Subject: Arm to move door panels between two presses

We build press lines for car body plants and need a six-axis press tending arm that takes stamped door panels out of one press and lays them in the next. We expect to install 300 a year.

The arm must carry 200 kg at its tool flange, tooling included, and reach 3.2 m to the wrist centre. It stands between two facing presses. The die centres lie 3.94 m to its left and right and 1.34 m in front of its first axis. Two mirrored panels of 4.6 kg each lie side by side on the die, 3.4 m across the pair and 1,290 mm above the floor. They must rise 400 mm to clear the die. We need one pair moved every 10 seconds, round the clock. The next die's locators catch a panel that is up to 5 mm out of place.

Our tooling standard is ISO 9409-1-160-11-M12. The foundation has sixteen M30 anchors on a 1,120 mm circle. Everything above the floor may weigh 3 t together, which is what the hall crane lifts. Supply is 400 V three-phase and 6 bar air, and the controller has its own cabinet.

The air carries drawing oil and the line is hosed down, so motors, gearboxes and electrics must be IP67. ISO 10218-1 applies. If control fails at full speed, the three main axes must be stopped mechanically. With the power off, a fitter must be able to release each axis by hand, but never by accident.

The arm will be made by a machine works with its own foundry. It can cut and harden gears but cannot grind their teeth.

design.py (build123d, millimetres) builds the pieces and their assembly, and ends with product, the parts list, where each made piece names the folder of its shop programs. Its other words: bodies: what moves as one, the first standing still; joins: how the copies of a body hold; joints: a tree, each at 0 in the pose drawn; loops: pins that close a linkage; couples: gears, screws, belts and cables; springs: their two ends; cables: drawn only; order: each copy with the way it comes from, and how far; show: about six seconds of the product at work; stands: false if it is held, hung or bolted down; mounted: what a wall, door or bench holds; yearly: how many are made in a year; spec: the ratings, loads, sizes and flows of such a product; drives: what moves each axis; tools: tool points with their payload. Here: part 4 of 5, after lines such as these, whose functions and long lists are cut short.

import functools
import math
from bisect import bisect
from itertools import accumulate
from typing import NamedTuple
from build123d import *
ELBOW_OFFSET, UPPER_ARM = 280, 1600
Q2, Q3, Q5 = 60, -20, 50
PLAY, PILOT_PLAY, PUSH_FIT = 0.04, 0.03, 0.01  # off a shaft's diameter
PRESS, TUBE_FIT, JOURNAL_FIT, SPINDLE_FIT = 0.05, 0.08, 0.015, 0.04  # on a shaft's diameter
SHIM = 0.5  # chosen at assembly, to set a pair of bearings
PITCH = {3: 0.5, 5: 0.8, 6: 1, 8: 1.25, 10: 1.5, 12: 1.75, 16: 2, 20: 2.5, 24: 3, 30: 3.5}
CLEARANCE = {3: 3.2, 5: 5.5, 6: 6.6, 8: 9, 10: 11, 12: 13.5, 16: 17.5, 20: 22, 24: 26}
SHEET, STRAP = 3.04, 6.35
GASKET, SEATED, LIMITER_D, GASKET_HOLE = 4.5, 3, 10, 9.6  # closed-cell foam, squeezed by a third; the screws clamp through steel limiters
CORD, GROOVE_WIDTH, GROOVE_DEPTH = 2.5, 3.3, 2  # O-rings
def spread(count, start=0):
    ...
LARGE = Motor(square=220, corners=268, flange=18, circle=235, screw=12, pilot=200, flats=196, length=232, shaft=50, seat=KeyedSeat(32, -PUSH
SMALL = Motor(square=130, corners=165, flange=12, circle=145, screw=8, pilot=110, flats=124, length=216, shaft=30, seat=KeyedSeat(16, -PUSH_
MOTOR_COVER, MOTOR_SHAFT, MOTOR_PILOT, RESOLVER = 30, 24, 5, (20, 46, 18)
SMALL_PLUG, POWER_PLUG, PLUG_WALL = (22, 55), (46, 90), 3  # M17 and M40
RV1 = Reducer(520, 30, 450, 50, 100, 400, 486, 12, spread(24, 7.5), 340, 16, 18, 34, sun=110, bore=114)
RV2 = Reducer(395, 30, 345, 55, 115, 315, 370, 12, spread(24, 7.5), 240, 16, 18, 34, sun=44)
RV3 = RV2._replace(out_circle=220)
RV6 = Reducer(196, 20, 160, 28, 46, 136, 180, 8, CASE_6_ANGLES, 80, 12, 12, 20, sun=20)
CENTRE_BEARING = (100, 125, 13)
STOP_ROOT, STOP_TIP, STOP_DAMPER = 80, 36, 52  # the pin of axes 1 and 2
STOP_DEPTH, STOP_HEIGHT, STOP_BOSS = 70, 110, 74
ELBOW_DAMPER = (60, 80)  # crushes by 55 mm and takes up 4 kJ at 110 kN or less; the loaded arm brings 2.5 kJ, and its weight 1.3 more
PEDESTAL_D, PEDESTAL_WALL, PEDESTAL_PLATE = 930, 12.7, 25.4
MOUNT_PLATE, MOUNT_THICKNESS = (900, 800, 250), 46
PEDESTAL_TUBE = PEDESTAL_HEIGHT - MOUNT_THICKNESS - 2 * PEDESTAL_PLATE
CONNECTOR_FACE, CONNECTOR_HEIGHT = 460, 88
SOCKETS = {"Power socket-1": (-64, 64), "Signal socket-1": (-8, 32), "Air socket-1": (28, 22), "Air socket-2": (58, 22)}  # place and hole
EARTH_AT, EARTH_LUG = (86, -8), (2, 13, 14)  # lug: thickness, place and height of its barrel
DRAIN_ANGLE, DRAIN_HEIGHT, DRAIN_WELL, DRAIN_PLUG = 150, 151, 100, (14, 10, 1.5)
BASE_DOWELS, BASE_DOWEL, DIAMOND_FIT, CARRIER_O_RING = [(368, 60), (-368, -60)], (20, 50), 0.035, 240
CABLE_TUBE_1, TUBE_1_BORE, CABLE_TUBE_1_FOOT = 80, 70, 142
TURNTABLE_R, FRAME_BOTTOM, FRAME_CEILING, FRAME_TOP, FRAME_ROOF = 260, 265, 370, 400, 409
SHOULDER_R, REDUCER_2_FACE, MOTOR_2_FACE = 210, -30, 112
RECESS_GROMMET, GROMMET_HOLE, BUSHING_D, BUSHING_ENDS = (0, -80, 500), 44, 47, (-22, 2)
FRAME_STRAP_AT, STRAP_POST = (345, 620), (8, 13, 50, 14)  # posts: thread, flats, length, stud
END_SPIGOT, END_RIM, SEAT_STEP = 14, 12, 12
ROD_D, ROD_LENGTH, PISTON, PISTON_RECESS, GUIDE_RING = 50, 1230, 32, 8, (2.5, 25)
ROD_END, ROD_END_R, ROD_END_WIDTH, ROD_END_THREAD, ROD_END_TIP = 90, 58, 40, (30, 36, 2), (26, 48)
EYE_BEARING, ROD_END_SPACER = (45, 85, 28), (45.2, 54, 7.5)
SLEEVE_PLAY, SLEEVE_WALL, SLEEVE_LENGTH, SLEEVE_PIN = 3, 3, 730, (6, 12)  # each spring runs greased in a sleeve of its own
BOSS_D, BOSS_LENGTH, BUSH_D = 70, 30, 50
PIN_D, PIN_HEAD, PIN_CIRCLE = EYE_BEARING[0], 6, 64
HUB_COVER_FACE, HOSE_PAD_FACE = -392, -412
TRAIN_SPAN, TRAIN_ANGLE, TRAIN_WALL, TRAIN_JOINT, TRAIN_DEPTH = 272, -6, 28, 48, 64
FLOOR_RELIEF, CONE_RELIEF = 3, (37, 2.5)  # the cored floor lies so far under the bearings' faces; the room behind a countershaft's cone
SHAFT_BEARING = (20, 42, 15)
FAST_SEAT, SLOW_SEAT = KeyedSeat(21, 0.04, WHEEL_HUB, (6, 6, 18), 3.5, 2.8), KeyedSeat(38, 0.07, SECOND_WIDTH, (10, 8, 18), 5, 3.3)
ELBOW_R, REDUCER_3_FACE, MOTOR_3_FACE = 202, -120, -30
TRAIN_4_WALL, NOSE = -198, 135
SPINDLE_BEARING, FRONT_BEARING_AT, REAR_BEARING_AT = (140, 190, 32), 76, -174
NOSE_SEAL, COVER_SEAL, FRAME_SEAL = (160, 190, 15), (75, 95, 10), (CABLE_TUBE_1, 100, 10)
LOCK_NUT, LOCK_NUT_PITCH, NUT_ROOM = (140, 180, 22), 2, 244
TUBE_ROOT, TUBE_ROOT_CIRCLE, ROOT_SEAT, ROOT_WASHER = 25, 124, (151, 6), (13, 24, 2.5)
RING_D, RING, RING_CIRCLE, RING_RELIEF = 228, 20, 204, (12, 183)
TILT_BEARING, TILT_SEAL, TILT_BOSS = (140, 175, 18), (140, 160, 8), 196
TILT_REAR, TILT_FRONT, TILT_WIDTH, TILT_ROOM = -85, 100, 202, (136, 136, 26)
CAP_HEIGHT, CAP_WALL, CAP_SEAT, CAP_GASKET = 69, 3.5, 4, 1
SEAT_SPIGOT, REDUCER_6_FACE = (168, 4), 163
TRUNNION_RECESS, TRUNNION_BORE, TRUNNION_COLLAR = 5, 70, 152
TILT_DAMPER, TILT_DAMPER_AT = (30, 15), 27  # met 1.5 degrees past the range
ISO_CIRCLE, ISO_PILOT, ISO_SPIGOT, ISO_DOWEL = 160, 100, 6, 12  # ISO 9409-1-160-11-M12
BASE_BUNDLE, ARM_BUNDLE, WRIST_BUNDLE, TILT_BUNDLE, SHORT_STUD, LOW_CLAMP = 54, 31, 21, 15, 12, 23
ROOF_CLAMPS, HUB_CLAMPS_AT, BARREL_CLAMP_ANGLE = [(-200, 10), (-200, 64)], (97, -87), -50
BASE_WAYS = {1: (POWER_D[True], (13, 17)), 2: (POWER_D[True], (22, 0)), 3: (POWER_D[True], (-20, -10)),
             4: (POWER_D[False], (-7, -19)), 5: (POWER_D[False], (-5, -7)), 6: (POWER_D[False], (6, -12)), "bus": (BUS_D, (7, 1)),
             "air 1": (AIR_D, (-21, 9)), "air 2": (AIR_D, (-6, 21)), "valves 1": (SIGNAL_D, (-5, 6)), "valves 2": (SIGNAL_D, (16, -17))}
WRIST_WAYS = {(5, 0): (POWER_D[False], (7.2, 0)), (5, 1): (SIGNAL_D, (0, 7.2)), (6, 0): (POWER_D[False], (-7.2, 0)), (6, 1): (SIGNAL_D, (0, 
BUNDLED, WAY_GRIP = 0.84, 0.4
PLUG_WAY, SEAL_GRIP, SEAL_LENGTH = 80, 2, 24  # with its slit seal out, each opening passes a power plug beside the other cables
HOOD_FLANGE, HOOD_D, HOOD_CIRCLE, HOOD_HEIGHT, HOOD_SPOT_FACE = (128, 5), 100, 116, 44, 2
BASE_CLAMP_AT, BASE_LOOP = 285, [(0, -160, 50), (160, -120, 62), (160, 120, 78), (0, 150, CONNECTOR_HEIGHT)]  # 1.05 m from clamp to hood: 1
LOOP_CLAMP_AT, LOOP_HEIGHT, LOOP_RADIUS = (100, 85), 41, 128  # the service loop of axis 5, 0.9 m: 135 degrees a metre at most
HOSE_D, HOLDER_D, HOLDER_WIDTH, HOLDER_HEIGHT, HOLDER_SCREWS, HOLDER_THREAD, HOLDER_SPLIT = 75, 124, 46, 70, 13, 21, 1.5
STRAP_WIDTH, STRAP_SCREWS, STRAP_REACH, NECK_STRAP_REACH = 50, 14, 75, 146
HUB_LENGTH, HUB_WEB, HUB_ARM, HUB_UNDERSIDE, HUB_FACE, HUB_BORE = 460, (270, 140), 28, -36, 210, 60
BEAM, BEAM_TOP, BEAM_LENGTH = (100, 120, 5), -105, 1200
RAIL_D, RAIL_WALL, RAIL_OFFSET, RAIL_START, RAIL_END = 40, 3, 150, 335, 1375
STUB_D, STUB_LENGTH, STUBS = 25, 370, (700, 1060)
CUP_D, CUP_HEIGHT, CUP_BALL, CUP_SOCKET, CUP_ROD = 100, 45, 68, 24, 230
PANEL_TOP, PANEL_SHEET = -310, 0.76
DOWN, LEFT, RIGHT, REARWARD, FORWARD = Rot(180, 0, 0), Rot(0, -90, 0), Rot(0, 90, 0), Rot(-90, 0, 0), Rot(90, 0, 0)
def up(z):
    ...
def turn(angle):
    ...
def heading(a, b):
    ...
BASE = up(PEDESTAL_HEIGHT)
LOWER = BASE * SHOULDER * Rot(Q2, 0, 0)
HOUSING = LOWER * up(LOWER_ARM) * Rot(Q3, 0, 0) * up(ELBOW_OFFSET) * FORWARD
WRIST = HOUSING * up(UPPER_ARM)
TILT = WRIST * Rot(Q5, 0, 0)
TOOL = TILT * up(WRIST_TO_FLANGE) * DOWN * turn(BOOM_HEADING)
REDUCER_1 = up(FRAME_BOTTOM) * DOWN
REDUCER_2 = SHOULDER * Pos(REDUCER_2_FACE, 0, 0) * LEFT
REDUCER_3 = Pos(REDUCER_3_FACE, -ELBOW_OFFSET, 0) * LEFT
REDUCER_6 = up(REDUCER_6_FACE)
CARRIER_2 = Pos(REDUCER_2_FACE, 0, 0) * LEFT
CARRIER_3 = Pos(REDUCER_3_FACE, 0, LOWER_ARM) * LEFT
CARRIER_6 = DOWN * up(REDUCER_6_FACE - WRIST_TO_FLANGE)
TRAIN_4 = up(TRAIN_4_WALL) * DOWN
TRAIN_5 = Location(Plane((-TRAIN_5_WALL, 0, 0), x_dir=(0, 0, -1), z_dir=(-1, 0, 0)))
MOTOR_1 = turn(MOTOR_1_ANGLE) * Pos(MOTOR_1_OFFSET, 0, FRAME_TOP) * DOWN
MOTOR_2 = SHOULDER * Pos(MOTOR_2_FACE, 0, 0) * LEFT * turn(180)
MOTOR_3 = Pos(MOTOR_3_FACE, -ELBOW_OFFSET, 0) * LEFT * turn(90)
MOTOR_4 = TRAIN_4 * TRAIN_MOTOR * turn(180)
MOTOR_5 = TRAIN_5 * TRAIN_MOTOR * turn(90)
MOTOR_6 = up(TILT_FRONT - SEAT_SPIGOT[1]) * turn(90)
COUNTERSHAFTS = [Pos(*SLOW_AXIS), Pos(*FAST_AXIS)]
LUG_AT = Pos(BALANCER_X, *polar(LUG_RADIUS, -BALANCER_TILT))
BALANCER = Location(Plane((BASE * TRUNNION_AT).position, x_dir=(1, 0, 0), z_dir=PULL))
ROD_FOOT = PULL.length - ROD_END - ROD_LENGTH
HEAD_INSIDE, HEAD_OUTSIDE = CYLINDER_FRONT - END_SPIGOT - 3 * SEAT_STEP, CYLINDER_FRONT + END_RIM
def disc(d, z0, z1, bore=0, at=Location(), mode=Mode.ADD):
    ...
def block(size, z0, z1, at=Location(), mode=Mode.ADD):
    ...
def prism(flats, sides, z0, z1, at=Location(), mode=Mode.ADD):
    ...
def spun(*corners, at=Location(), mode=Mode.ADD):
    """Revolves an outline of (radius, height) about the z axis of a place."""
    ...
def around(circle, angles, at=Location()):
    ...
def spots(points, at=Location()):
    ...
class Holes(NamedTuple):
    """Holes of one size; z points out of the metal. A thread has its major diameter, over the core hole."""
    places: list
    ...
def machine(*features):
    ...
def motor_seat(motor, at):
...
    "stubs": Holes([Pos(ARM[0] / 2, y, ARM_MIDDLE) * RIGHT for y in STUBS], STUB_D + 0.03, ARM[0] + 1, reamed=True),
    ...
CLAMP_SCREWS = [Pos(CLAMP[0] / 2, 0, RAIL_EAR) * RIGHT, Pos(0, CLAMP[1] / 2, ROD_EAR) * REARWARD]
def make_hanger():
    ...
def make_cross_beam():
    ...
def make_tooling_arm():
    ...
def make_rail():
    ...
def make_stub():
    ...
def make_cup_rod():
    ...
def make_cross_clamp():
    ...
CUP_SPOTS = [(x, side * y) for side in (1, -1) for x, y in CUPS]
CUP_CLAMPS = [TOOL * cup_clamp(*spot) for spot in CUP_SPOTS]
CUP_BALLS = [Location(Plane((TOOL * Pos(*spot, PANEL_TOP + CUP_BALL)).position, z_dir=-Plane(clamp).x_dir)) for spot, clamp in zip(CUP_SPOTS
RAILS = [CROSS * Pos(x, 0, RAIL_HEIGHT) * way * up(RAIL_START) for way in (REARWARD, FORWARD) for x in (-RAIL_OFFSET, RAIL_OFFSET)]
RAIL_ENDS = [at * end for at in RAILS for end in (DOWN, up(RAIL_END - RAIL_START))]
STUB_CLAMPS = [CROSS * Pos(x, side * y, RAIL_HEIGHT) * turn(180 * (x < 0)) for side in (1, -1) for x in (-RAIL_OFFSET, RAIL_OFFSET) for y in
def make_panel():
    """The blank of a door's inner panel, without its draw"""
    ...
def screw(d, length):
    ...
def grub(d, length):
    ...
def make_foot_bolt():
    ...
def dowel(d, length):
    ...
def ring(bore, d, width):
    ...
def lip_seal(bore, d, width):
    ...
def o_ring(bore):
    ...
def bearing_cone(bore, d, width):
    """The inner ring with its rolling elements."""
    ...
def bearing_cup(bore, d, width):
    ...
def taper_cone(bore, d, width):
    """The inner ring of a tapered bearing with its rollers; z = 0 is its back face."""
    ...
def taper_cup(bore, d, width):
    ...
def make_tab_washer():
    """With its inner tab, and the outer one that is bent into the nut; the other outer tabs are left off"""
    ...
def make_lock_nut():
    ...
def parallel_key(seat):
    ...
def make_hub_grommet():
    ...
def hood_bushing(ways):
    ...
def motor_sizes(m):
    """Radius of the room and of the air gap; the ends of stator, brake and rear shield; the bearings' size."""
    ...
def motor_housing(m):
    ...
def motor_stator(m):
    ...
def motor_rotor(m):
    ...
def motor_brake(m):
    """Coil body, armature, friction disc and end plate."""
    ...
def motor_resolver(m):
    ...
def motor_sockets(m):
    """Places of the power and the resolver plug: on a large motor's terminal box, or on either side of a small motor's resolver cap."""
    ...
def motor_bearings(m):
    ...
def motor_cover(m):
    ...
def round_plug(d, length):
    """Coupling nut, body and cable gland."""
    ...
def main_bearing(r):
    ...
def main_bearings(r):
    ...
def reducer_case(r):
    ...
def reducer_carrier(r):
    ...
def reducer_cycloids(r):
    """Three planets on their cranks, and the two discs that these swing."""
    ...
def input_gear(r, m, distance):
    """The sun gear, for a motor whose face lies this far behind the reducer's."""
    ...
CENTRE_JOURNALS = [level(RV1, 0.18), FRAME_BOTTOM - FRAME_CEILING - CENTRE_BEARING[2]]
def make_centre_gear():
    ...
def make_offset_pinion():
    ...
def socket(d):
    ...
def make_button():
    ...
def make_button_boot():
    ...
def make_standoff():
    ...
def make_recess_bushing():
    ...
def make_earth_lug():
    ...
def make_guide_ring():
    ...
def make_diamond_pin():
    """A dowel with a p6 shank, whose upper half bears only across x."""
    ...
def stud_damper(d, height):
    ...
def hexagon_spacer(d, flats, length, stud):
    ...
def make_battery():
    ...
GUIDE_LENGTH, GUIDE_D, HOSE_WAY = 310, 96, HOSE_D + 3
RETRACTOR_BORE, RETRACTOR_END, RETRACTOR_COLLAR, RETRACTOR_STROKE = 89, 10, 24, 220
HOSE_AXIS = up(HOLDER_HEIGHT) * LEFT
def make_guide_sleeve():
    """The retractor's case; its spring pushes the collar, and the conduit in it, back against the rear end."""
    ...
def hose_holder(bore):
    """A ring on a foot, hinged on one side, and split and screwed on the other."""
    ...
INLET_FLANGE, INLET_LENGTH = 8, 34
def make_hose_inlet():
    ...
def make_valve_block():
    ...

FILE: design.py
def make_ejector():
    with BuildPart() as ejector:
        block(EJECTOR_BLOCK, 0, BLOCK_HEIGHT, Pos(BLOCK_UNDERSIDE + EJECTOR_BLOCK[0] / 2, 0))
        disc(26, 30, 70, at=Pos(34, 0, BLOCK_HEIGHT / 2) * FORWARD)
        machine(Holes(spots(BLOCK_SCREWS, up(BLOCK_HEIGHT)), CLEARANCE[6], BLOCK_HEIGHT))
    return ejector.part


RESERVOIR = (64, 170, 10)


def make_reservoir():
    with BuildPart() as reservoir:
        block(RESERVOIR, 0, BLOCK_HEIGHT)
        machine(Holes(spots(MANIFOLD_SCREWS, up(BLOCK_HEIGHT)), CLEARANCE[6], BLOCK_HEIGHT))
    return reservoir.part


def make_rail_plug():
    bore = RAIL_D - 2 * RAIL_WALL
    with BuildPart() as plug:
        spun((0, 3), (RAIL_D / 2, 3, 2), (RAIL_D / 2, 0), (bore / 2 + 0.04, 0), (bore / 2 + 0.04, -10), (bore / 2 - 1, -12), (bore / 2 - 2, -12), (bore / 2 - 2, 0), (0, 0))
    return plug.part


def ring_on_stud(bore, wall, width, flats, height=CLIP_HEIGHT):
    with BuildPart() as clip:
        disc(8, -SHORT_STUD, 0)
        prism(flats, 6, 0, height - bore / 2)
        disc(bore + 2 * wall, -width / 2, width / 2, at=up(height) * FORWARD)
        disc(bore + 0.2, -width, width, at=up(height) * FORWARD, mode=Mode.SUBTRACT)
    return clip.part


def make_line_clip():
    return ring_on_stud(LINE_D + 4, 6, 20, 17)


@functools.cache
def harness_clamp(bundle, height=CLIP_HEIGHT):
    return ring_on_stud(bundle, 4, 16, 13, height)


def make_suction_cup():
    r = CUP_D / 2
    with BuildPart() as cup:
        spun((r - 8, 0), (r, 0), (r, 3), (r - 14, 16, 2), (r - 6, 25, 3), (r - 18, 38, 8), (16, CUP_HEIGHT), (5, CUP_HEIGHT), (5, 30), (r - 22, 28), (r - 20, 13))
    return cup.part


BALL_D, STUD, NIPPLE = 20, 15, 18
CUP_PORT = up(CUP_HEIGHT - CUP_BALL + 5.5) * LEFT


def make_swivel_ball():
    with BuildPart() as ball:
        Sphere(BALL_D / 2)
        disc(10, CUP_HEIGHT - CUP_BALL - 12, 0)
        prism(17, 6, CUP_HEIGHT - CUP_BALL, CUP_HEIGHT - CUP_BALL + 11, turn(30))
        disc(9, 0, NIPPLE, at=CUP_PORT)
        disc(5, 0, NIPPLE, at=CUP_PORT, mode=Mode.SUBTRACT)
        disc(6, CUP_HEIGHT - CUP_BALL - 12, CUP_HEIGHT - CUP_BALL + 9, mode=Mode.SUBTRACT)
    return ball.part


def make_swivel_socket():
    with BuildPart() as cage:
        spun((0, 4), (14, 4), (14, CUP_SOCKET), (5, CUP_SOCKET), (5, CUP_SOCKET + STUD), (0, CUP_SOCKET + STUD))
        Sphere(BALL_D / 2, mode=Mode.SUBTRACT)
    return cage.part


# ---- Places of the copies
LARGE_MOTORS = [BASE * MOTOR_1, BASE * MOTOR_2, HOUSING * MOTOR_3]
SMALL_MOTORS = [HOUSING * MOTOR_4, WRIST * MOTOR_5, TILT * MOTOR_6]
PLUGS = [[at * place for place in motor_sockets(m)] for m, motors in ((LARGE, LARGE_MOTORS), (SMALL, SMALL_MOTORS)) for at in motors]
TRAINS = [HOUSING * TRAIN_4, WRIST * TRAIN_5]
WHEELS, SLOWS, FASTS, PINIONS = zip(train(TRAINS[0], 0), train(TRAINS[1], -Q5))
SMALL_ROTORS = [*PINIONS, SMALL_MOTORS[2]]
JOURNALS = [at * place * end for at in TRAINS for place in COUNTERSHAFTS for end in (DOWN, up(TRAIN_DEPTH))]
SPINDLE_BEARINGS = [HOUSING * up(FRONT_BEARING_AT + SPINDLE_BEARING[2]) * DOWN, HOUSING * up(REAR_BEARING_AT)]
STOP_PINS, STOP_SCREWS = [BASE * STOP_PIN, BASE * SHOULDER_STOP], [BASE * holes["stop screw"].places[0] * up(24 - holes["stop screw"].thread) for holes in (BASE_HOLES, FRAME_HOLES)]
CAP = TILT * up(TILT_REAR) * DOWN
FORK, TRUNNIONS = ([link * at for at in CHEEKS] for link in (WRIST, TILT))
CASE_1, CASE_2, CASE_3, CASE_6 = BASE * REDUCER_1, BASE * REDUCER_2, HOUSING * REDUCER_3, TILT * REDUCER_6
OUTPUT_2, OUTPUT_3, OUTPUT_6 = LOWER * CARRIER_2, LOWER * CARRIER_3, TOOL * CARRIER_6
PLATE_FACE = BASE * CONNECTORS * up(SEATED + CONNECTOR_SHEET)
EARTH = BASE * CONNECTORS * Pos(*EARTH_AT, SEATED) * DOWN
BUSHING = BASE * Pos(*RECESS_GROMMET) * REARWARD
LIMITERS = spots(CONNECTOR_SCREWS, BASE * CONNECTORS) + spots(RECESS_SCREWS, BASE * RECESS) + spots(TUBE_COVER_SCREWS, HOUSING * TUBE_HATCH)
COVER_FACE = BASE * RECESS * up(SEATED + SHEET)
BRAKE_BOARD = COVER_FACE * Pos(0, BOARD_AT) * DOWN * up(STANDOFF_LENGTH)
MEASURING_BOARD = BRAKE_BOARD * up(BOARD_THICKNESS + SPACER[2])
PINS = [*(BASE * pin for pin in EAR_PINS), LOWER * LUG_PIN]
STRAPS = [BASE * FRAME_STRAP * up(STRAP_POST[2]), *(LOWER * at for at in LOWER_STRAPS), HOUSING * TUBE_STRAP]
*LOW_HOLDERS, GUIDE = (at * Pos(STRAP_REACH, 0, STRAP) for at in STRAPS)
SHELVES = [HOUSING * ELBOW_PAD * BRACKET_SHELF, WRIST * NECK_STRAP * Pos(NECK_STRAP_REACH, 0, STRAP)]
HOLDERS = [at * turn(angle) for at, angle in zip(LOW_HOLDERS + SHELVES, (-90, 0, 0, 90, 90))]
ROD = BALANCER * up(ROD_FOOT)
CLAMPS = STUB_CLAMPS + CUP_CLAMPS
OIL_PLUGS = [link * place * up(-sunk) for link, holes, sunk in (
    (BASE, FRAME_HOLES["oil 1"], 3), (BASE, FRAME_HOLES["oil 2"], 0), (HOUSING, HOUSING_HOLES["oil 4"], 0), (HOUSING, HOUSING_HOLES["oil 3"], 0),
    (HOUSING, HOUSING_HOLES["oil level"], 2), (WRIST, WRIST_HOLES["case clamping"], 0), (WRIST, WRIST_HOLES["oil"], 2), (TILT, MOTOR_SEAT_HOLES[2], 1),
    (BALANCER * LID, GREASE_PORT, 0)) for place in holes.places]
DRAIN = BASE * BASE_HOLES["drain"].places[0] * up(-1.5)
BLANKING_PLUGS = [link * place * up(-sunk) for link, holes, sunk in (
    (LOWER, LOWER_HOLES["clamping"], 1.5), (WRIST, WRIST_HOLES["neck clamping"], 1.5), (TILT, TILT_HOLES["clamping"], 5)) for place in holes.places]
HARNESS_CLAMPS = [BASE * ROOF_CLAMP, *(LOWER * at for at in HUB_CLAMPS), HOUSING * HORN_CLAMP * up(LOW_CLAMP - CLIP_HEIGHT)]
LINE_CLIPS = [*(wing * place for wing in WINGS for place in CLIPS), BASE * ROOF_CLIP]


# ---- Cable ways: lists of corners (body, point)
def leg(link, frame, *points):
    return [(link, (frame * Pos(*point)).position) for point in points]


def straight(link, at, *heights):
    return leg(link, at, *[(0, 0, z) for z in heights])


def strand(path, slot, frame=None):
    """The corners of one cable that keeps its place in a bundle; frame: whose x and y the place is given in."""
    ways = [(b - a).normalized() for (_, a), (_, b) in zip(path, path[1:])]
    across = Plane((0, 0, 0), z_dir=ways[0]) if frame is None else Plane(frame)
    out = [(path[0][0], path[0][1] + across.x_dir * slot[0] + across.y_dir * slot[1])]
    for (link, corner), a, b in zip(path[1:], ways, ways[1:] + ways[-1:]):
        out.append((link, out[-1][1] + a * ((corner - out[-1][1]).dot(a + b) / a.dot(a + b))))
    return out


def through_clamp(link, at, *lengths):
    return leg(link, at, *[(0, y, CLIP_HEIGHT) for y in lengths])


def sealed_strand(path, slot, seals, frame=None):
    """A strand that lies close in its bundle, and fans out to its own way at the corners on either side of each seal."""
    close, fanned = strand(path, [BUNDLED * v for v in slot], frame), strand(path, slot, frame)
    return [(fanned if k in seals else close)[k] for k in range(len(path))]


def clocked(at, path, k):
    """A seal's place, turned to suit the lay of the bundle on the leg after this corner."""
    axis, beside = Plane(at).z_dir, strand(path, (1, 0))[k][1] - path[k][1]
    return Location(Plane(at.position, x_dir=beside - axis * beside.dot(axis), z_dir=axis))


HOODS = [BASE * FRAME_HOOD, TRAINS[0] * up(TRAIN_JOINT) * COVER_HOOD.at]
BASE_CLAMP = BASE * Pos(0, BASE_CLAMP_AT, TUNNEL_FLOOR)
HUB_TURN, HOOD_TURN = HUB_COVER_FACE - 66, HOOD_HEIGHT + 54  # where the bundle turns, clear of its seals
BASE_TRUNK = leg("frame", BASE, (0, 0, FRAME_TOP + HOOD_HEIGHT), (0, 0, FRAME_ROOF + 10)) + leg(
    "base", BASE, (0, 0, CABLE_TUBE_1_FOOT), (0, 0, BASE_LOOP[0][2]), *BASE_LOOP, (0, BASE_CLAMP_AT + 10, CONNECTOR_HEIGHT), (0, BASE_CLAMP_AT + 48, CONNECTOR_HEIGHT))
ARM_TRUNK = [*through_clamp("frame", HARNESS_CLAMPS[0], -50, 238), *leg("frame", BASE, (-438, -80, 790)), *leg("frame", LOWER, (HUB_TURN, 0, 0)),
             *through_clamp("lower arm", HARNESS_CLAMPS[1], -HUB_CLAMPS_AT[0], -12, 100), *through_clamp("lower arm", HARNESS_CLAMPS[2], -130, 12, -HUB_CLAMPS_AT[1]),
             *leg("arm housing", HOUSING, (HUB_TURN, -ELBOW_OFFSET, 0), (-415, -100, 190)), *through_clamp("arm housing", HARNESS_CLAMPS[3], -200, 150)]
WRIST_TRUNK = [*through_clamp("arm housing", HOUSING * BARREL_CLAMP, -110, 12, 350), *straight("arm housing", HOODS[1], HOOD_TURN, 0), *leg("upper arm", WRIST, (0, 0, -620))]
BASE_SEALS, ARM_SEALS, WRIST_SEALS = (0, 1), (3, 4, 9, 10), (3, 4)
GROMMETS = [clocked(LOWER * at, ARM_TRUNK, k) for at, k in zip(HUB_COVERS, ARM_SEALS[::2])]
TUBE_BUSHING = clocked(HOODS[1] * up(HOOD_HEIGHT) * DOWN, WRIST_TRUNK, WRIST_SEALS[0])


# ---- Screws
def on(link, holes, grip=0):
    """Places of the screws in these holes, over what they clamp."""
    return [link * place * up(grip) for place in getattr(holes, "places", holes)]


# name: thread, length, places. Class 12.9 at reducers, wheels, piston and the arm tube's root, 10.9 at the wrist, 8.8 elsewhere; all go in with thread locker, which also seals those in through holes.
SCREWS = {
    "Reducer 1 case screw": (12, 50, on(BASE, FRAME_HOLES["reducer 1"], RV1.flange)),
    "Reducer 1 carrier screw": (16, 60, on(BASE, BASE_HOLES["carrier"])),
    "Reducer 2 case screw": (12, 50, on(BASE, FRAME_HOLES["reducer 2"], RV2.flange)),
    "Reducer 2 carrier screw": (16, 60, on(LOWER, LOWER_HOLES["carrier 2"])),
    "Reducer 3 case screw": (12, 50, on(HOUSING, HOUSING_HOLES["reducer 3"], RV3.flange)),
    "Reducer 3 carrier screw": (16, 60, on(LOWER, LOWER_HOLES["carrier 3"])),
    "Reducer 6 case screw": (8, 100, on(TILT, MOTOR_SEAT_HOLES[0], RV6.flange)),
    "Reducer 6 carrier screw": (12, 35, on(TOOL, FLANGE_HOLES[0])),
    "Large motor screw": (12, 35, [p for at in LARGE_MOTORS for p in on(at, motor_seat(LARGE, Location()), LARGE.flange)]),
    "Small motor screw": (8, 25, [p for at in SMALL_MOTORS for p in on(at, motor_seat(SMALL, Location()), SMALL.flange)]),
    "Large draw screw": (*LARGE.draw[:2], [at * up(LARGE.draw[2]) for at in LARGE_MOTORS]),
    "Small draw screw": (*SMALL.draw[:2], [at * up(SMALL.draw[2]) for at in SMALL_ROTORS]),
    "Connector plate screw": (6, 16, spots(CONNECTOR_SCREWS, PLATE_FACE)),
    "Socket screw": (5, 10, spots(SOCKET_SCREWS, PLATE_FACE * up(4))),
    "Earth screw": (6, 8, [EARTH * up(EARTH_LUG[0])]),
    "Hood screw": (5, 12, [p for at in HOODS for p in on(at, HOOD_HOLES)]),
    "Recess cover screw": (6, 16, spots(RECESS_SCREWS, COVER_FACE)),
    "Battery screw": (3, 8, spots(BATTERY_SCREWS, COVER_FACE * up(BATTERY_FLANGE))),
    "Guard screw": (3, 10, spots(GUARD_SCREWS, COVER_FACE * Pos(0, GUARD_AT, STRAP))),
    "Board screw": (3, 6, spots(BOARD_SCREWS, MEASURING_BOARD * up(BOARD_THICKNESS))),
    "Pin screw": (6, 16, [p for pin in PINS for p in on(pin, PIN_HOLES[0])]),

    "Piston screw": (20, 50, [ROD * up(PISTON_SHAPE.start) * DOWN]),
    "Hub cover screw": (6, 12, on(LOWER, LOWER_HOLES["covers"], SHEET)),
    "Strap screw": (8, 20, [p for at in (*STRAPS, HOUSING * ELBOW_PAD, WRIST * NECK_STRAP) for p in spots(STRAP_SPOTS, at * up(STRAP))]),
    "Holder screw": (8, 25, [p * DOWN for at in (*LOW_HOLDERS, GUIDE, *SHELVES) for p in spots(HOLDER_SPOTS, at * up(-STRAP))]),
    "Spindle wheel screw": (12, 35, on(WHEELS[0], WHEEL_HOLES[0])),
    "Tilt wheel screw": (12, 70, on(WHEELS[1], WHEEL_HOLES[0])),
    "Trunnion screw": (12, 55, on(TRUNNIONS[1], TRUNNION_HOLES[0])),
    "Arm cover screw": (6, 25, on(TRAINS[0] * up(TRAIN_JOINT), COVER_HOLES["screws"])),
    "Wrist cover screw": (6, 25, on(WRIST, WRIST_HOLES["covers"], COVER_SEAT)),
    "Tube root screw": (12, 50, on(HOUSING, SPINDLE_HOLES[1], TUBE_ROOT + ROOT_WASHER[2])),
    "Tube cover screw": (6, 16, on(HOUSING, TUBE_HOLES["cover"], SEATED + SHEET)),
    "Wrist screw": (12, 50, on(WRIST, WRIST_HOLES["ring"], RING)),
    "Shield screw": (8, 16, on(WRIST, WRIST_HOLES["shield"], SHEET)),
    "Tilt cap screw": (5, 12, on(TILT, TILT_HOLES["cap"], CAP_GASKET + CAP_SEAT)),
    "Boom side screw": (8, 20, on(TOOL, SIDE_HOLES)),
    "Boom screw": (12, 55, on(TOOL, FLANGE_HOLES[1], -HUB_UNDERSIDE)),
    "Inlet screw": (6, 16, spots(INLET_SCREWS, TOOL * BOOM_END * up(END_SHEET + INLET_FLANGE))),
    "Hanger screw": (10, 40, spots(TIP_SCREWS, TOOL)),
    "Beam screw": (12, 30, on(CROSS, HANGER_HOLES[1], BEAM[2])),
    "Tooling arm screw": (10, 25, [p for wing in WINGS for p in on(wing, ARM_HOLES["beam"], BEAM[2])]),
    "Block screw": (6, 60, [p for wing in WINGS for p in on(wing, ARM_HOLES["blocks"], BLOCK_HEIGHT)]),
    "Rail clamp screw": (8, 45, [clamp * CLAMP_SCREWS[0] for clamp in CLAMPS]),
    "Rod clamp screw": (8, 35, [clamp * CLAMP_SCREWS[1] for clamp in CLAMPS]),
}


def fitted_socket(name):
    x, d = SOCKETS[name]
    return PLATE_FACE * Pos(x, 0) * socket(d)


def screws(name):
    d, length, places = SCREWS[name]
    return [place * screw(d, length) for place in places]


if __name__ == "__main__":
    stop_pin, pivot_pin, boss, trunnion = make_stop_pin(), make_pivot_pin(), make_trunnion_boss(), make_trunnion()
    standoff, button_boot, cable_hood, hub_grommet = make_standoff(), make_button_boot(), make_cable_hood(), make_hub_grommet()
    output_wheel, second_wheel, first_wheel = make_output_wheel(), make_second_wheel(), make_first_wheel()
    slow_shaft, fast_shaft, motor_pinion = make_slow_shaft(), make_fast_shaft(), make_motor_pinion()
    foot_bolt, button, hose_strap, holder = make_foot_bolt(), make_button(), make_hose_strap(), hose_holder(HOSE_WAY)
    tooling_arm, rail, stub, cup_rod, cross_clamp = make_tooling_arm(), make_rail(), make_stub(), make_cup_rod(), make_cross_clamp()
    cup, swivel_ball, swivel_socket, panel = make_suction_cup(), make_swivel_ball(), make_swivel_socket(), make_panel()
    valve_block, ejector, reservoir, line_clip, rail_plug = make_valve_block(), make_ejector(), make_reservoir(), make_line_clip(), make_rail_plug()
    assembly = Compound(children=[
        Location() * make_floor_flange(),  # Floor flange-1
        up(PEDESTAL_PLATE) * make_pedestal_tube(),  # Pedestal tube-1
        up(PEDESTAL_PLATE + PEDESTAL_TUBE) * make_pedestal_cap(),  # Pedestal cap-1
        BASE * up(-MOUNT_THICKNESS) * make_mounting_plate(),  # Mounting plate-1
        BASE * make_base(),  # Base-1
        *[place * ring(25, 44, 4) for place in on(BASE, BASE_HOLES["feet"])],  # Foot washer
        *[place * foot_bolt for place in on(BASE, BASE_HOLES["feet"], 4)],  # Foot bolt
        BASE * make_base_cable_tube(),  # Base cable tube-1
        BASE * make_cable_liner(),  # Cable liner-1
        BASE_CLAMP * harness_clamp(BASE_BUNDLE, CONNECTOR_HEIGHT - TUNNEL_FLOOR),  # Base harness clamp-1
        *[at * stop_pin for at in STOP_PINS],  # Stop pin
        *[at * up(STOP_HEIGHT / 2) * ring(STOP_TIP - 1, STOP_DAMPER, STOP_HEIGHT / 2) for at in STOP_PINS],  # Stop damper
        *[at * grub(8, 20) for at in STOP_SCREWS],  # Stop set screw
        BASE * Pos(*BASE_DOWELS[0], -MOUNT_DOWELS.depth) * dowel(*BASE_DOWEL),  # Base dowel-1
        BASE * Pos(*BASE_DOWELS[1], -MOUNT_DOWELS.depth) * turn(heading(*BASE_DOWELS)) * make_diamond_pin(),  # Diamond pin-1
        BASE * up(BASE_SEAT - GROOVE_DEPTH / 2) * o_ring(CARRIER_O_RING),  # Carrier O-ring-1
        BASE * CONNECTORS * make_connector_gasket(),  # Connector gasket-1
        *[place * ring(6.4, LIMITER_D, SEATED) for place in LIMITERS],  # Gasket limiter
        BASE * CONNECTORS * up(SEATED) * make_connector_plate(),  # Connector plate-1
        fitted_socket("Power socket-1"),  # Power socket-1
        fitted_socket("Signal socket-1"),  # Signal socket-1
        *[fitted_socket(f"Air socket-{k}") for k in (1, 2)],  # Air socket
        EARTH * make_earth_lug(),  # Earth lug-1
        CASE_1 * reducer_case(RV1),  # Reducer 1 case-1
        CASE_1 * reducer_carrier(RV1),  # Reducer 1 carrier-1
        CASE_1 * reducer_cycloids(RV1),  # Reducer 1 cycloid stage-1
        *[CASE_1 * place * ring(*main_bearing(RV1)) for place in main_bearings(RV1)],  # Reducer 1 main bearing
        CASE_1 * make_centre_gear(),  # Reducer 1 centre gear-1
        *[CASE_1 * up(z) * ring(*CENTRE_BEARING) for z in CENTRE_JOURNALS],  # Centre gear bearing
        LARGE_MOTORS[0] * make_offset_pinion(),  # Reducer 1 input gear-1
        CASE_1 * up(GROOVE_DEPTH / 2) * o_ring(RV1.spigot + 1),  # Reducer 1 O-ring-1
        BASE * make_frame(),  # Frame-1
        BASE * up(FRAME_TOP - 1) * DOWN * lip_seal(*FRAME_SEAL),  # Frame seal-1
        *[at * cable_hood for at in HOODS],  # Cable hood
        BASE * up(FRAME_TOP + HOOD_HEIGHT - SEAL_LENGTH) * hood_bushing(BASE_WAYS),  # Frame bushing-1
        BUSHING * make_recess_bushing(),  # Recess bushing-1
        BASE * RECESS * make_recess_gasket(),  # Recess gasket-1
        BASE * RECESS * up(SEATED) * make_recess_cover(),  # Recess cover-1
        *[place * standoff for place in spots(BOARD_SCREWS, BRAKE_BOARD)],  # Standoff
        BRAKE_BOARD * make_brake_release_board(),  # Brake release board-1
        *[place * button for place in spots(BUTTONS, BRAKE_BOARD)],  # Brake release button
        *[COVER_FACE * Pos(x, BOARD_AT - y) * button_boot for x, y in BUTTONS],  # Sealing boot
        COVER_FACE * Pos(0, GUARD_AT) * make_button_guard(),  # Button guard-1
        *[place * hexagon_spacer(*SPACER) for place in spots(BOARD_SCREWS, BRAKE_BOARD * up(BOARD_THICKNESS))],  # Board spacer
        MEASURING_BOARD * make_measurement_board(),  # Measurement board-1
        COVER_FACE * Pos(0, BATTERY_AT) * make_battery(),  # Backup battery-1
        *[at * motor_housing(LARGE) for at in LARGE_MOTORS],  # Large motor housing
        *[at * motor_stator(LARGE) for at in LARGE_MOTORS],  # Large motor stator
        *[at * motor_rotor(LARGE) for at in LARGE_MOTORS],  # Large motor rotor
        *[at * motor_brake(LARGE) for at in LARGE_MOTORS],  # Large motor brake
        *[at * motor_resolver(LARGE) for at in LARGE_MOTORS],  # Large motor resolver
        *[at * motor_cover(LARGE) for at in LARGE_MOTORS],  # Large motor cover
        *[at * place * ring(*motor_sizes(LARGE)[-1]) for at in LARGE_MOTORS for place in motor_bearings(LARGE)],  # Large motor bearing
        *[at * up(-GROOVE_DEPTH / 2) * o_ring(LARGE.pilot + 7) for at in LARGE_MOTORS],  # Large motor O-ring
        *[at * motor_housing(SMALL) for at in SMALL_MOTORS],  # Small motor housing
        *[at * motor_stator(SMALL) for at in SMALL_MOTORS],  # Small motor stator
        *[at * motor_rotor(SMALL) for at in SMALL_ROTORS],  # Small motor rotor
        *[at * motor_brake(SMALL) for at in SMALL_MOTORS],  # Small motor brake
        *[at * motor_resolver(SMALL) for at in SMALL_MOTORS],  # Small motor resolver
        *[at * motor_cover(SMALL) for at in SMALL_MOTORS],  # Small motor cover
        *[at * place * ring(*motor_sizes(SMALL)[-1]) for at in SMALL_MOTORS for place in motor_bearings(SMALL)],  # Small motor bearing
        *[at * up(-GROOVE_DEPTH / 2) * o_ring(SMALL.pilot + 7) for at in SMALL_MOTORS],  # Small motor O-ring
        *[at * motor_key(LARGE) * parallel_key(LARGE.seat) for at in LARGE_MOTORS],  # Large motor key
        *[at * motor_key(SMALL) * parallel_key(SMALL.seat) for at in SMALL_ROTORS],  # Small motor key
        *[power * round_plug(*POWER_PLUG) for power, _ in PLUGS[:3]],  # Power plug
        *[place * round_plug(*SMALL_PLUG) for k, pair in enumerate(PLUGS) for place in pair[k < 3:]],  # Motor plug
        CASE_2 * reducer_case(RV2),  # Reducer 2 case-1
        OUTPUT_2 * reducer_carrier(RV2),  # Reducer 2 carrier-1
        OUTPUT_2 * reducer_cycloids(RV2),  # Reducer 2 cycloid stage-1
        *[CASE_2 * place * ring(*main_bearing(RV2)) for place in main_bearings(RV2)],  # Reducer 2 main bearing
        LARGE_MOTORS[1] * input_gear(RV2, LARGE, MOTOR_2_FACE - REDUCER_2_FACE),  # Reducer 2 input gear-1
        CASE_2 * up(GROOVE_DEPTH / 2) * o_ring(RV2.spigot + 1),  # Reducer 2 O-ring-1
        LOWER * make_lower_arm(),  # Lower arm-1
        LOWER * HUB_COVERS[0] * make_shoulder_cover(),  # Shoulder cover-1
        LOWER * HUB_COVERS[1] * make_elbow_cover(),  # Elbow cover-1
        *[at * hub_grommet for at in GROMMETS],  # Hub grommet
        BALANCER * make_balancer_tube(),  # Balancer tube-1
        BALANCER * make_balancer_head(),  # Balancer head-1
        BALANCER * LID * make_balancer_lid(),  # Balancer lid-1
        *[BALANCER * place * boss for place in BOSSES],  # Trunnion boss
        *[BALANCER * place * DOWN * ring(PIN_D + PLAY, BUSH_D + PRESS, BOSS_LENGTH) for place in BOSSES],  # Pivot bush
        BALANCER * up(HEAD_INSIDE + SEAT_STEP) * ring(*GUIDE_BUSH),  # Guide bush-1
        BALANCER * up(HEAD_INSIDE + SEAT_STEP) * DOWN * make_inner_sleeve(),  # Inner sleeve-1
        BALANCER * up(HEAD_INSIDE + 2 * SEAT_STEP) * DOWN * make_middle_sleeve(),  # Middle sleeve-1
        BALANCER * up(HEAD_INSIDE + 3 * SEAT_STEP) * DOWN * make_outer_sleeve(),  # Outer sleeve-1
        *[BALANCER * place * up(-SLEEVE_PINS.depth) * dowel(*SLEEVE_PIN) for place in SLEEVE_PINS.places],  # Sleeve pin
        ROD * up(PISTON_RECESS + 2 * SEAT_STEP) * make_outer_spring(),  # Outer spring-1
        ROD * up(PISTON_RECESS + SEAT_STEP) * make_middle_spring(),  # Middle spring-1
        ROD * up(PISTON_RECESS) * make_inner_spring(),  # Inner spring-1
        ROD * make_piston(),  # Piston-1
        ROD * up(RING_GROOVE[0]) * make_guide_ring(),  # Guide ring-1
        ROD * make_piston_rod(),  # Piston rod-1
        ROD * up(ROD_LENGTH) * make_rod_end(),  # Rod end-1
        ROD * ROD_LOCK * up((ROD_END_TIP[0] - ROD_D) / 2 + 12) * grub(8, 12),  # Rod set screw-1
        ROD * up(ROD_LENGTH) * EYE * up(-EYE_BEARING[2] / 2) * bearing_cup(*EYE_BEARING),  # Eye bearing outer ring-1
        ROD * up(ROD_LENGTH) * EYE * up(-EYE_BEARING[2] / 2) * bearing_cone(*EYE_BEARING),  # Eye bearing inner ring-1
        *[LOWER * LUG_AT * side * up(EYE_BEARING[2] / 2) * ring(*ROD_END_SPACER) for side in (LEFT, RIGHT)],  # Rod end spacer
        *[place * pivot_pin for place in PINS],  # Pivot pin
        CASE_3 * reducer_case(RV3),  # Reducer 3 case-1
        OUTPUT_3 * reducer_carrier(RV3),  # Reducer 3 carrier-1
        OUTPUT_3 * reducer_cycloids(RV3),  # Reducer 3 cycloid stage-1
        *[CASE_3 * place * ring(*main_bearing(RV3)) for place in main_bearings(RV3)],  # Reducer 3 main bearing
        LARGE_MOTORS[2] * input_gear(RV3, LARGE, MOTOR_3_FACE - REDUCER_3_FACE),  # Reducer 3 input gear-1
        CASE_3 * up(GROOVE_DEPTH / 2) * o_ring(RV3.spigot + 1),  # Reducer 3 O-ring-1
        HOUSING * make_arm_housing(),  # Arm housing-1
        HOUSING * make_spindle(),  # Spindle-1
        *[at * taper_cup(*SPINDLE_BEARING) for at in SPINDLE_BEARINGS],  # Spindle bearing outer ring
        *[at * taper_cone(*SPINDLE_BEARING) for at in SPINDLE_BEARINGS],  # Spindle bearing inner ring
        HOUSING * up(NOSE) * DOWN * lip_seal(*NOSE_SEAL),  # Nose seal-1
        HOUSING * up(REAR_BEARING_AT) * DOWN * make_tab_washer(),  # Tab washer-1
        HOUSING * NUT_FLOOR * make_lock_nut(),  # Lock nut-1
        HOUSING * make_arm_cable_tube(),  # Arm cable tube-1
        TUBE_BUSHING * hood_bushing(WRIST_WAYS),  # Tube bushing-1
        *[HOUSING * at * stud_damper(*ELBOW_DAMPER) for at in ELBOW_DAMPERS],  # Elbow damper
        TRAINS[0] * up(TRAIN_JOINT) * make_arm_gear_cover(),  # Arm gear cover-1
        TRAINS[0] * up(TRAIN_DEPTH + COVER_SEAL[2]) * DOWN * lip_seal(*COVER_SEAL),  # Cover seal-1
        *[at * output_wheel for at in WHEELS],  # Output wheel
        *[at * slow_shaft for at in SLOWS],  # Slow shaft
        *[at * up(SECOND_WHEEL_AT) * second_wheel for at in SLOWS],  # Second wheel
        *[at * fast_shaft for at in FASTS],  # Fast shaft
        *[at * first_wheel for at in FASTS],  # First wheel
        *[at * motor_pinion for at in PINIONS],  # Motor pinion
        *[at * SLOW_KEY * parallel_key(SLOW_SEAT) for at in SLOWS],  # Slow key
        *[at * FAST_KEY * parallel_key(FAST_SEAT) for at in FASTS],  # Fast key
        *[at * up(SHAFT_BEARING[2]) * ring(CONE_RELIEF[0], SHAFT_BEARING[1] - 0.2, SHIM) for at in JOURNALS[1::2]],  # Shaft shim
        *[at * taper_cup(*SHAFT_BEARING) for at in JOURNALS],  # Shaft bearing outer ring
        *[at * taper_cone(*SHAFT_BEARING) for at in JOURNALS],  # Shaft bearing inner ring
        *[place * dowel(6, 20) for at in TRAINS for place in spots(COVER_DOWELS, at * up(TRAIN_JOINT - 12))],  # Cover dowel
        HOUSING * make_arm_tube(),  # Arm tube-1
        *[place * dowel(10, 24) for place in on(HOUSING, SPINDLE_HOLES[2], -12)],  # Root dowel
        *[place * ring(*ROOT_WASHER) for place in on(HOUSING, SPINDLE_HOLES[1], TUBE_ROOT)],  # Root washer
        HOUSING * TUBE_HATCH * make_tube_gasket(),  # Tube gasket-1
        HOUSING * TUBE_HATCH * up(SEATED) * make_tube_cover(),  # Tube cover-1
        *[place * dowel(10, 24) for place in on(HOUSING, TUBE_HOLES["dowels"], -12)],  # Wrist dowel
        WRIST * make_wrist_housing(),  # Wrist housing-1
        FORK[0] * up(TRAIN_JOINT) * make_wrist_gear_cover(),  # Wrist gear cover-1
        FORK[1] * up(TRAIN_JOINT) * make_wrist_cable_cover(),  # Wrist cable cover-1
        WRIST * CABLE_FLOOR * make_heat_shield(),  # Heat shield-1
        *[at * DOWN * bearing_cup(*TILT_BEARING) for at in FORK],  # Tilt bearing outer ring
        *[at * DOWN * bearing_cone(*TILT_BEARING) for at in FORK],  # Tilt bearing inner ring
        *[at * up(-TILT_BEARING[2] - TILT_SEAL[2] - 0.5) * lip_seal(*TILT_SEAL) for at in FORK],  # Tilt seal
        *[at * trunnion for at in TRUNNIONS],  # Trunnion
        *[at * ring(TILT_BEARING[0] + 0.2, TRUNNION_COLLAR, SHIM) for at in TRUNNIONS],  # Tilt shim
        *[WRIST * place * stud_damper(*TILT_DAMPER) for place in TILT_DAMPERS],  # Tilt damper
        TILT * make_tilt_housing(),  # Tilt housing-1
        CAP * make_cap_gasket(),  # Cap gasket-1
        CAP * up(CAP_GASKET) * make_tilt_cap(),  # Tilt cap-1
        TILT * make_motor_seat(),  # Motor seat-1
        CASE_6 * reducer_case(RV6),  # Reducer 6 case-1
        OUTPUT_6 * reducer_carrier(RV6),  # Reducer 6 carrier-1
        OUTPUT_6 * reducer_cycloids(RV6),  # Reducer 6 cycloid stage-1
        *[CASE_6 * place * ring(*main_bearing(RV6)) for place in main_bearings(RV6)],  # Reducer 6 main bearing
        SMALL_MOTORS[2] * input_gear(RV6, SMALL, REDUCER_6_FACE - SEAT_FACE),  # Reducer 6 input gear-1
        CASE_6 * up(GROOVE_DEPTH / 2) * o_ring(RV6.spigot + 1),  # Reducer 6 O-ring-1

        TOOL * make_tool_flange(),  # Tool flange-1
        *[place * grub(10, 8) for place in OIL_PLUGS],  # Oil plug
        DRAIN * grub(*DRAIN_PLUG[:2]),  # Drain plug-1
        *[place * grub(10, 8) for place in BLANKING_PLUGS],  # Blanking plug
        *[place * harness_clamp(ARM_BUNDLE) for place in HARNESS_CLAMPS[:3]],  # Harness clamp
        HOUSING * HORN_CLAMP * harness_clamp(ARM_BUNDLE, LOW_CLAMP),  # Elbow harness clamp-1
        HOUSING * BARREL_CLAMP * harness_clamp(WRIST_BUNDLE),  # Wrist harness clamp-1
        WRIST * LOOP_CLAMP * harness_clamp(TILT_BUNDLE, LOOP_HEIGHT),  # Loop harness clamp-1
        *[place * hexagon_spacer(*STRAP_POST) for place in on(BASE, FRAME_HOLES["strap"])],  # Strap post
        *[place * hose_strap for place in STRAPS],  # Hose strap
        HOUSING * ELBOW_PAD * make_elbow_bracket(),  # Elbow bracket-1
        WRIST * NECK_STRAP * make_neck_strap(),  # Neck strap-1
        *[place * holder for place in HOLDERS],  # Hose holder
        GUIDE * hose_holder(GUIDE_D),  # Guide holder-1
        GUIDE * HOSE_AXIS * make_guide_sleeve(),  # Guide sleeve-1
        GUIDE * HOSE_AXIS * up(GUIDE_LENGTH - RETRACTOR_END) * DOWN * ring(HOSE_D, RETRACTOR_BORE - 0.6, RETRACTOR_COLLAR),  # Retractor collar-1
        TOOL * make_boom_shell(),  # Boom shell-1
        TOOL * make_boom_hub(),  # Boom hub-1
        TOOL * FLOOR * make_boom_floor(),  # Boom floor-1
        TOOL * BOOM_END * make_boom_end(),  # Boom end-1
        TOOL * BOOM_NOSE * make_boom_nose(),  # Boom nose-1
        TOOL * TIP * make_tip_plate(),  # Tip plate-1
        TOOL * Pos(ISO_CIRCLE / 2, 0, -30) * dowel(ISO_DOWEL, 40),  # Flange dowel-1
        TOOL * BOOM_END * up(END_SHEET) * make_hose_inlet(),  # Hose inlet-1
        CROSS * make_hanger(),  # Hanger-1
        CROSS * make_cross_beam(),  # Cross beam-1
        *[wing * tooling_arm for wing in WINGS],  # Tooling arm
        *[wing * Pos(-STUB_LENGTH / 2, y, ARM_MIDDLE) * RIGHT * stub for wing in WINGS for y in STUBS],  # Stub
        *[wing * Pos(0, y, ARM_MIDDLE + STUB_D / 2 + 16) * grub(8, 16) for wing in WINGS for y in STUBS],  # Stub set screw
        *[place * rail for place in RAILS],  # Rail
        *[place * rail_plug for place in RAIL_ENDS],  # Rail plug
        *[place * cross_clamp for place in CLAMPS],  # Cross clamp
        *[place * up(CUP_SOCKET) * cup_rod for place in CUP_BALLS],  # Cup rod
        *[place * swivel_socket for place in CUP_BALLS],  # Swivel socket
        *[TOOL * Pos(*spot, PANEL_TOP + CUP_BALL) * swivel_ball for spot in CUP_SPOTS],  # Swivel ball
        *[TOOL * Pos(*spot, PANEL_TOP) * cup for spot in CUP_SPOTS],  # Suction cup
        *[wing * VALVE * valve_block for wing in WINGS],  # Valve block
        *[wing * EJECTOR * ejector for wing in WINGS],  # Vacuum generator
        *[wing * MANIFOLD * reservoir for wing in WINGS],  # Air reservoir
        *[place * line_clip for place in LINE_CLIPS],  # Line clip
        TOOL * up(PANEL_TOP - PANEL_SHEET) * panel,  # Panel-1
        TOOL * up(PANEL_TOP) * DOWN * panel,  # Panel-2
        *screws("Reducer 1 case screw"),  # Reducer 1 case screw
        *screws("Reducer 1 carrier screw"),  # Reducer 1 carrier screw
        *screws("Reducer 2 case screw"),  # Reducer 2 case screw
        *screws("Reducer 2 carrier screw"),  # Reducer 2 carrier screw
        *screws("Reducer 3 case screw"),  # Reducer 3 case screw
        *screws("Reducer 3 carrier screw"),  # Reducer 3 carrier screw
        *screws("Reducer 6 case screw"),  # Reducer 6 case screw
        *screws("Reducer 6 carrier screw"),  # Reducer 6 carrier screw
        *screws("Large motor screw"),  # Large motor screw
        *screws("Small motor screw"),  # Small motor screw
        *screws("Large draw screw"),  # Large draw screw
        *screws("Small draw screw"),  # Small draw screw
        *screws("Connector plate screw"),  # Connector plate screw
        *screws("Socket screw"),  # Socket screw
        *screws("Earth screw"),  # Earth screw
        *screws("Hood screw"),  # Hood screw
        *screws("Recess cover screw"),  # Recess cover screw
        *screws("Battery screw"),  # Battery screw
        *screws("Guard screw"),  # Guard screw
        *screws("Board screw"),  # Board screw
        *screws("Pin screw"),  # Pin screw
        *screws("Piston screw"),  # Piston screw
        *screws("Hub cover screw"),  # Hub cover screw
        *screws("Strap screw"),  # Strap screw
        *screws("Holder screw"),  # Holder screw
        *screws("Spindle wheel screw"),  # Spindle wheel screw
        *screws("Tilt wheel screw"),  # Tilt wheel screw
        *screws("Trunnion screw"),  # Trunnion screw
        *screws("Arm cover screw"),  # Arm cover screw
        *screws("Wrist cover screw"),  # Wrist cover screw
        *screws("Tube root screw"),  # Tube root screw
        *screws("Tube cover screw"),  # Tube cover screw
        *screws("Wrist screw"),  # Wrist screw
        *screws("Shield screw"),  # Shield screw
        *screws("Tilt cap screw"),  # Tilt cap screw
        *screws("Boom side screw"),  # Boom side screw
        *screws("Boom screw"),  # Boom screw
        *screws("Inlet screw"),  # Inlet screw
        *screws("Hanger screw"),  # Hanger screw
        *screws("Beam screw"),  # Beam screw
        *screws("Tooling arm screw"),  # Tooling arm screw
        *screws("Block screw"),  # Block screw
        *screws("Rail clamp screw"),  # Rail clamp screw
        *screws("Rod clamp screw"),  # Rod clamp screw
    ])


# ---- Bill of materials
WHITE, BLACK, GRAPHITE = "#e6e9e9 paint", "#2b2b2b paint", "#3c3d3d paint"
IRON, CAST_ALUMINIUM, STEEL, ALLOY, GEAR_STEEL = "ductile iron", "aluminium A356", "structural steel S355", "alloy steel 42CrMo4", "case-hardening steel 16MnCr5"
SPRINGS = ["Outer spring", "Middle spring", "Inner spring"]
SPRING_SLEEVES = ["Outer sleeve", "Middle sleeve", "Inner sleeve"]
MADE = {
    (STEEL, BLACK): ["Floor flange", "Pedestal tube", "Pedestal cap", "Mounting plate"],
    (IRON, WHITE): ["Base", "Frame", "Lower arm", "Arm housing", "Arm tube", "Tilt housing"],
    (CAST_ALUMINIUM, WHITE): ["Wrist housing", "Arm gear cover", "Wrist gear cover", "Wrist cable cover"],
    (STEEL, WHITE): ["Connector plate", "Recess cover", "Shoulder cover", "Elbow cover", "Tube cover", "Balancer tube", "Balancer head", "Balancer lid",
                     "Trunnion boss", "Motor seat", "Hose strap", "Neck strap", "Button guard"],
    ("mild steel S235", WHITE): ["Elbow bracket"],
    (STEEL, "zinc steel"): ["Heat shield"],
    (STEEL, "blackened steel"): ["Piston"],
    ("steel C45", "blackened steel"): ["Base cable tube", "Arm cable tube"],
    (ALLOY, WHITE): ["Spindle"],
    (ALLOY, "blackened steel"): ["Trunnion", "Tool flange", "Pivot pin", "Stop pin", "Rod end"],
    (GEAR_STEEL, "steel"): ["Output wheel", "Slow shaft", "Second wheel", "Fast shaft", "First wheel", "Motor pinion"],
    ("hardened shaft steel", "steel"): ["Piston rod"],
    ("spring steel", "steel"): SPRINGS,
    ("acetal (POM)", "white plastic"): [*SPRING_SLEEVES, "Cable liner"],
    ("foam", "black rubber"): ["Connector gasket", "Recess gasket", "Tube gasket"],
    ("rubber", "black rubber"): ["Cap gasket"],
    ("PC-ABS", "#e6e9e9 plastic"): ["Tilt cap"],
    ("FR4", "green plastic"): ["Brake release board", "Measurement board"],
    ("aluminium 5052-H32", GRAPHITE): ["Boom shell", "Boom floor", "Boom end", "Boom nose", "Tip plate"],
    ("aluminium 6061-T6", GRAPHITE): ["Boom hub"],
    ("aluminium 6061-T6", WHITE): ["Cable hood"],
    ("aluminium 6061-T6", "aluminium"): ["Hanger", "Cross beam", "Tooling arm", "Stub", "Rail", "Cross clamp", "Cup rod"],
}
UNIT_PARTS = {"housing": ("aluminium", WHITE), "stator": ("copper", "copper"), "rotor": ("steel", "steel"), "brake": ("steel", "blackened steel"),
              "resolver": ("steel", "brass"), "cover": ("aluminium", WHITE), "bearing": ("steel", "steel")}
# name: description, and the grams of the parts above
MOTOR_UNITS = {
    "Large motor": ("AC servo motor 400 V 7.5 kW, 48 N m rated at 1500 rpm, 110 peak, 1.5 N m/A, 4000 rpm at most, 220 mm flange, with 24 V 90 N m brake and resolver", (5200, 13200, 9400, 4600, 200, 1100, 320)),
    "Small motor": ("AC servo motor 400 V 2 kW, 9.5 N m rated at 2000 rpm, 30 peak, 1.25 N m/A, 5000 rpm at most, 130 mm flange, with 24 V 16 N m brake and resolver", (1700, 4000, 2500, 1300, 140, 300, 160)),
}
# axis: sizes, description, and the grams of case, carrier, cycloid stage, main bearing and input gear
# Diameters, masses and ratings follow these RV classes; bolt circles and ratios are this design's own
REDUCER_UNITS = {
    1: (RV1, "hollow cycloidal reducer, RV-500C size, with pinion and centre gear on two ball bearings 61820, ratio 192", (44000, 68000, 30000, 5000, 700)),
    2: (RV2, "cycloidal reducer, RV-700N size, ratio 185", (22800, 48000, 24500, 2900, 900)),
    3: (RV3, "cycloidal reducer, RV-700N size, with a 220 mm bolt circle, ratio 185", (22800, 48000, 24500, 2900, 550)),
    6: (RV6, "cycloidal reducer, RV-80N size, ratio 100", (3600, 3800, 2000, 260, 100)),
}


def bought(name, grams, material="steel", finish="steel", **more):
    return {"bought": name, "grams": grams, "material": material, "finish": finish, **more}


def threads(places, d, length, male=False, pitch=None):
    return [{"male": male, "d": d, "pitch": pitch or PITCH[d], "from": p.position, "to": (p * up(-length)).position} for p in places]


def sized(name, sizes):
    return name + " " + " x ".join(f"{v:g}" for v in sizes)


def rubber(name, grams):
    return bought(name, grams, "rubber NBR", "black rubber")


def reducer_pieces(axis):
    r, name, (case, carrier, stage, bearing, gear) = REDUCER_UNITS[axis]
    return {
        f"Reducer {axis} case": bought(name, case, finish=WHITE),
        f"Reducer {axis} carrier": bought(name, carrier, threads=threads(around(r.out_circle, spread(r.out_count), up(r.out)), r.out_screw, r.out_thread)),
        f"Reducer {axis} cycloid stage": bought(name, stage, finish="blackened steel"),
        f"Reducer {axis} main bearing": bought(name, bearing),
        f"Reducer {axis} input gear": bought(name, gear),
        f"Reducer {axis} O-ring": {"bought": f"ORING {r.spigot + 1}x{CORD}"},
    }


PIECES = {
    **{name: {"folder": name.lower().replace(" ", "_"), "material": material, "finish": finish} for (material, finish), names in MADE.items() for name in names},
    **{name: {"bought": f"ISO4762 M{d}x{length}"} for name, (d, length, _) in SCREWS.items()},
    **{f"{unit} {part}": bought(name, mass, *look) for unit, (name, masses) in MOTOR_UNITS.items() for (part, look), mass in zip(UNIT_PARTS.items(), masses)},
    **{name: piece for axis in REDUCER_UNITS for name, piece in reducer_pieces(axis).items()},
    **{f"{unit} rotor": bought(name, masses[2], threads=threads([up(MOTOR_SHAFT - m.seat.length)], m.draw[0], 3 * m.draw[0])) for m, (unit, (name, masses)) in zip((LARGE, SMALL), MOTOR_UNITS.items())},
    **{f"{name} bearing {part} ring": bought(sized(f"{half} of tapered roller bearing {kind},", sizes), round(share * grams)) for part, half, share in (("inner", "cone", 0.66), ("outer", "cup", 0.34))
       for name, kind, sizes, grams in (("Spindle", "32928", SPINDLE_BEARING, 2500), ("Shaft", "32004 X", SHAFT_BEARING, 100))},
    **{f"{name} bearing {part} ring": bought(sized(kind, sizes), grams) for part in ("inner", "outer") for name, kind, sizes, grams in (
        ("Tilt", "angular contact ball bearing 71828,", TILT_BEARING, 420), ("Eye", "sealed, greased spherical roller bearing BS2-2209, C 104 kN, C0 98 kN,", EYE_BEARING, 330))},
    "Reducer 1 centre gear": bought(REDUCER_UNITS[1][1], 11000),
    "Centre gear bearing": bought(REDUCER_UNITS[1][1], 310),
    "Large motor O-ring": {"bought": f"ORING {LARGE.pilot + 7}x{CORD}"},
    "Small motor O-ring": {"bought": f"ORING {SMALL.pilot + 7}x{CORD}"},
    "Power plug": bought("keyed M40 servo plug with quarter-turn lock, 630 V 75 A", 330, "zinc", "chrome"),
    "Motor plug": bought("keyed M17 servo plug with quarter-turn lock, 630 V 20 A", 55, "zinc", "chrome"),
    "Foot bolt": {"bought": "ISO4017 M24x90", "finish": "blackened steel"},
    "Foot washer": {"bought": "ISO7089 M24", "finish": "blackened steel"},
    "Carrier O-ring": {"bought": f"ORING {CARRIER_O_RING}x{CORD}"},
    "Base dowel": {"bought": "ISO2338 20x50"},
    "Diamond pin": bought(sized("hardened and ground diamond dowel pin, shank p6,", BASE_DOWEL), 105),
    "Root dowel": {"bought": "ISO2338 10x24"},
    "Sleeve pin": {"bought": "ISO2338 6x12"},
    "Root washer": {"bought": "ISO7089 M12"},  # 300 HV
    "Rod set screw": {"bought": "ISO4026 M8x12"},
    "Stop set screw": {"bought": "ISO4026 M8x20"},
    "Cover dowel": {"bought": "ISO2338 6x20"},
    "Wrist dowel": {"bought": "ISO2338 10x24"},
    "Flange dowel": {"bought": "ISO2338 12x40"},
    "Stub set screw": {"bought": "ISO4026 M8x16"},
    "Standoff": bought(f"blind self-clinching standoff M3 x {STANDOFF_LENGTH}", 2, finish="zinc steel", threads=threads([up(0)], 3, STANDOFF_THREAD)),
    **{name: bought(f"hexagon spacer M{d} x {length}, male and female", grams, finish="zinc steel", threads=threads([up(0)], d, stud, True) + threads([up(length)], d, stud + 2))
       for name, (d, _, length, stud), grams in (("Board spacer", SPACER, 5), ("Strap post", STRAP_POST, 68))},
    **{name: bought("hexagon socket screw plug DIN 906 M10 x 1", 4, finish=finish, threads=threads([up(0)], 10, 8, True, 1)) for name, finish in (("Oil plug", "steel"), ("Blanking plug", WHITE))},
    "Drain plug": bought("magnetic hexagon socket screw plug DIN 906 M14 x 1.5", 9, threads=threads([up(0)], *DRAIN_PLUG[:2], True, DRAIN_PLUG[2])),
    "Slow key": bought(sized("parallel key DIN 6885 A", SLOW_SEAT.key), 10),
    "Fast key": bought(sized("parallel key DIN 6885 A", FAST_SEAT.key), 5),
    "Large motor key": bought(sized("parallel key DIN 6885 A", LARGE.seat.key), 21),
    "Small motor key": bought(sized("parallel key DIN 6885 A", SMALL.seat.key), 5),
    "Shaft shim": bought(sized("peelable shim ring", (CONE_RELIEF[0], SHAFT_BEARING[1], SHIM)), 1),
    "Tilt shim": bought(sized("peelable shim ring", (TILT_BEARING[0], TRUNNION_COLLAR, SHIM)), 11),
    "Rod end spacer": bought(sized("spacer ring", ROD_END_SPACER), 7),
    "Gasket limiter": bought(sized("spacer ring", (6.4, LIMITER_D, SEATED)), 1, finish="zinc steel"),
    "Earth lug": bought("angled crimp ring terminal M6 for 6 mm2, protective earth", 4, "copper", "zinc steel"),
    "Sealing boot": bought("silicone boot for a 10 mm plunger in a 13 mm hole", 1, "silicone", "black rubber"),
    **{name: bought(sized(f"{kind} with an M8 stud,", sizes), grams, "TPU", "#dcdfdf plastic", threads=threads([up(0)], 8, SHORT_STUD, True))
       for name, kind, sizes, grams in (("Tilt damper", "polyurethane buffer", TILT_DAMPER, 22), ("Elbow damper", "one-shot polymer crash damper, 4 kJ over 55 mm,", ELBOW_DAMPER, 270))},
    **{name: bought(f"hinged, rubber-lined cable clamp, {bundle:g} mm, on an M8 stud", 85, finish="zinc steel", threads=threads([up(0)], 8, SHORT_STUD, True))
       for name, bundle in (("Harness clamp", ARM_BUNDLE), ("Elbow harness clamp", ARM_BUNDLE), ("Wrist harness clamp", WRIST_BUNDLE),
                            ("Base harness clamp", BASE_BUNDLE), ("Loop harness clamp", TILT_BUNDLE))},
    "Lock nut": bought("shaft nut KM 28, M140 x 2", 1560, threads=threads([DOWN], LOCK_NUT[0], LOCK_NUT[2], pitch=LOCK_NUT_PITCH)),  # sets the preload
    "Tab washer": bought("tab washer MB 28", 140),
    "Frame seal": rubber(sized("radial shaft seal DIN 3760", FRAME_SEAL), 35),
    "Nose seal": rubber(sized("radial shaft seal DIN 3760", NOSE_SEAL), 150),
    "Cover seal": rubber(sized("radial shaft seal DIN 3760", COVER_SEAL), 33),
    "Tilt seal": rubber(sized("narrow radial shaft seal", TILT_SEAL), 55),
    "Hub grommet": rubber(f"slit eight-way cable sealing grommet for an {PLUG_WAY} mm hole", 85),
    "Frame bushing": rubber(f"slit eleven-way cable sealing bushing with strain relief for an {PLUG_WAY} mm hole", 120),
    "Tube bushing": rubber(f"slit four-way cable sealing bushing with strain relief for an {PLUG_WAY} mm hole", 150),
    "Recess bushing": rubber("slit seven-way cable sealing bushing for a 44 mm hole", 40),
    "Stop damper": bought(sized("polyurethane buffer sleeve", (STOP_DAMPER, STOP_TIP - 1, STOP_HEIGHT / 2)), 75, "TPU", "black rubber"),
    "Pivot bush": bought("PTFE-lined plain bush, maintenance-free, 45 x 50 x 30", 85, "bronze", "brass"),
    "Guide bush": bought("PTFE-lined plain bush, maintenance-free, 50 x 55 x 60", 190, "bronze", "brass"),
    "Guide ring": bought("slit piston guide ring 220 x 225 x 25", 60, "acetal (POM)", "black plastic"),
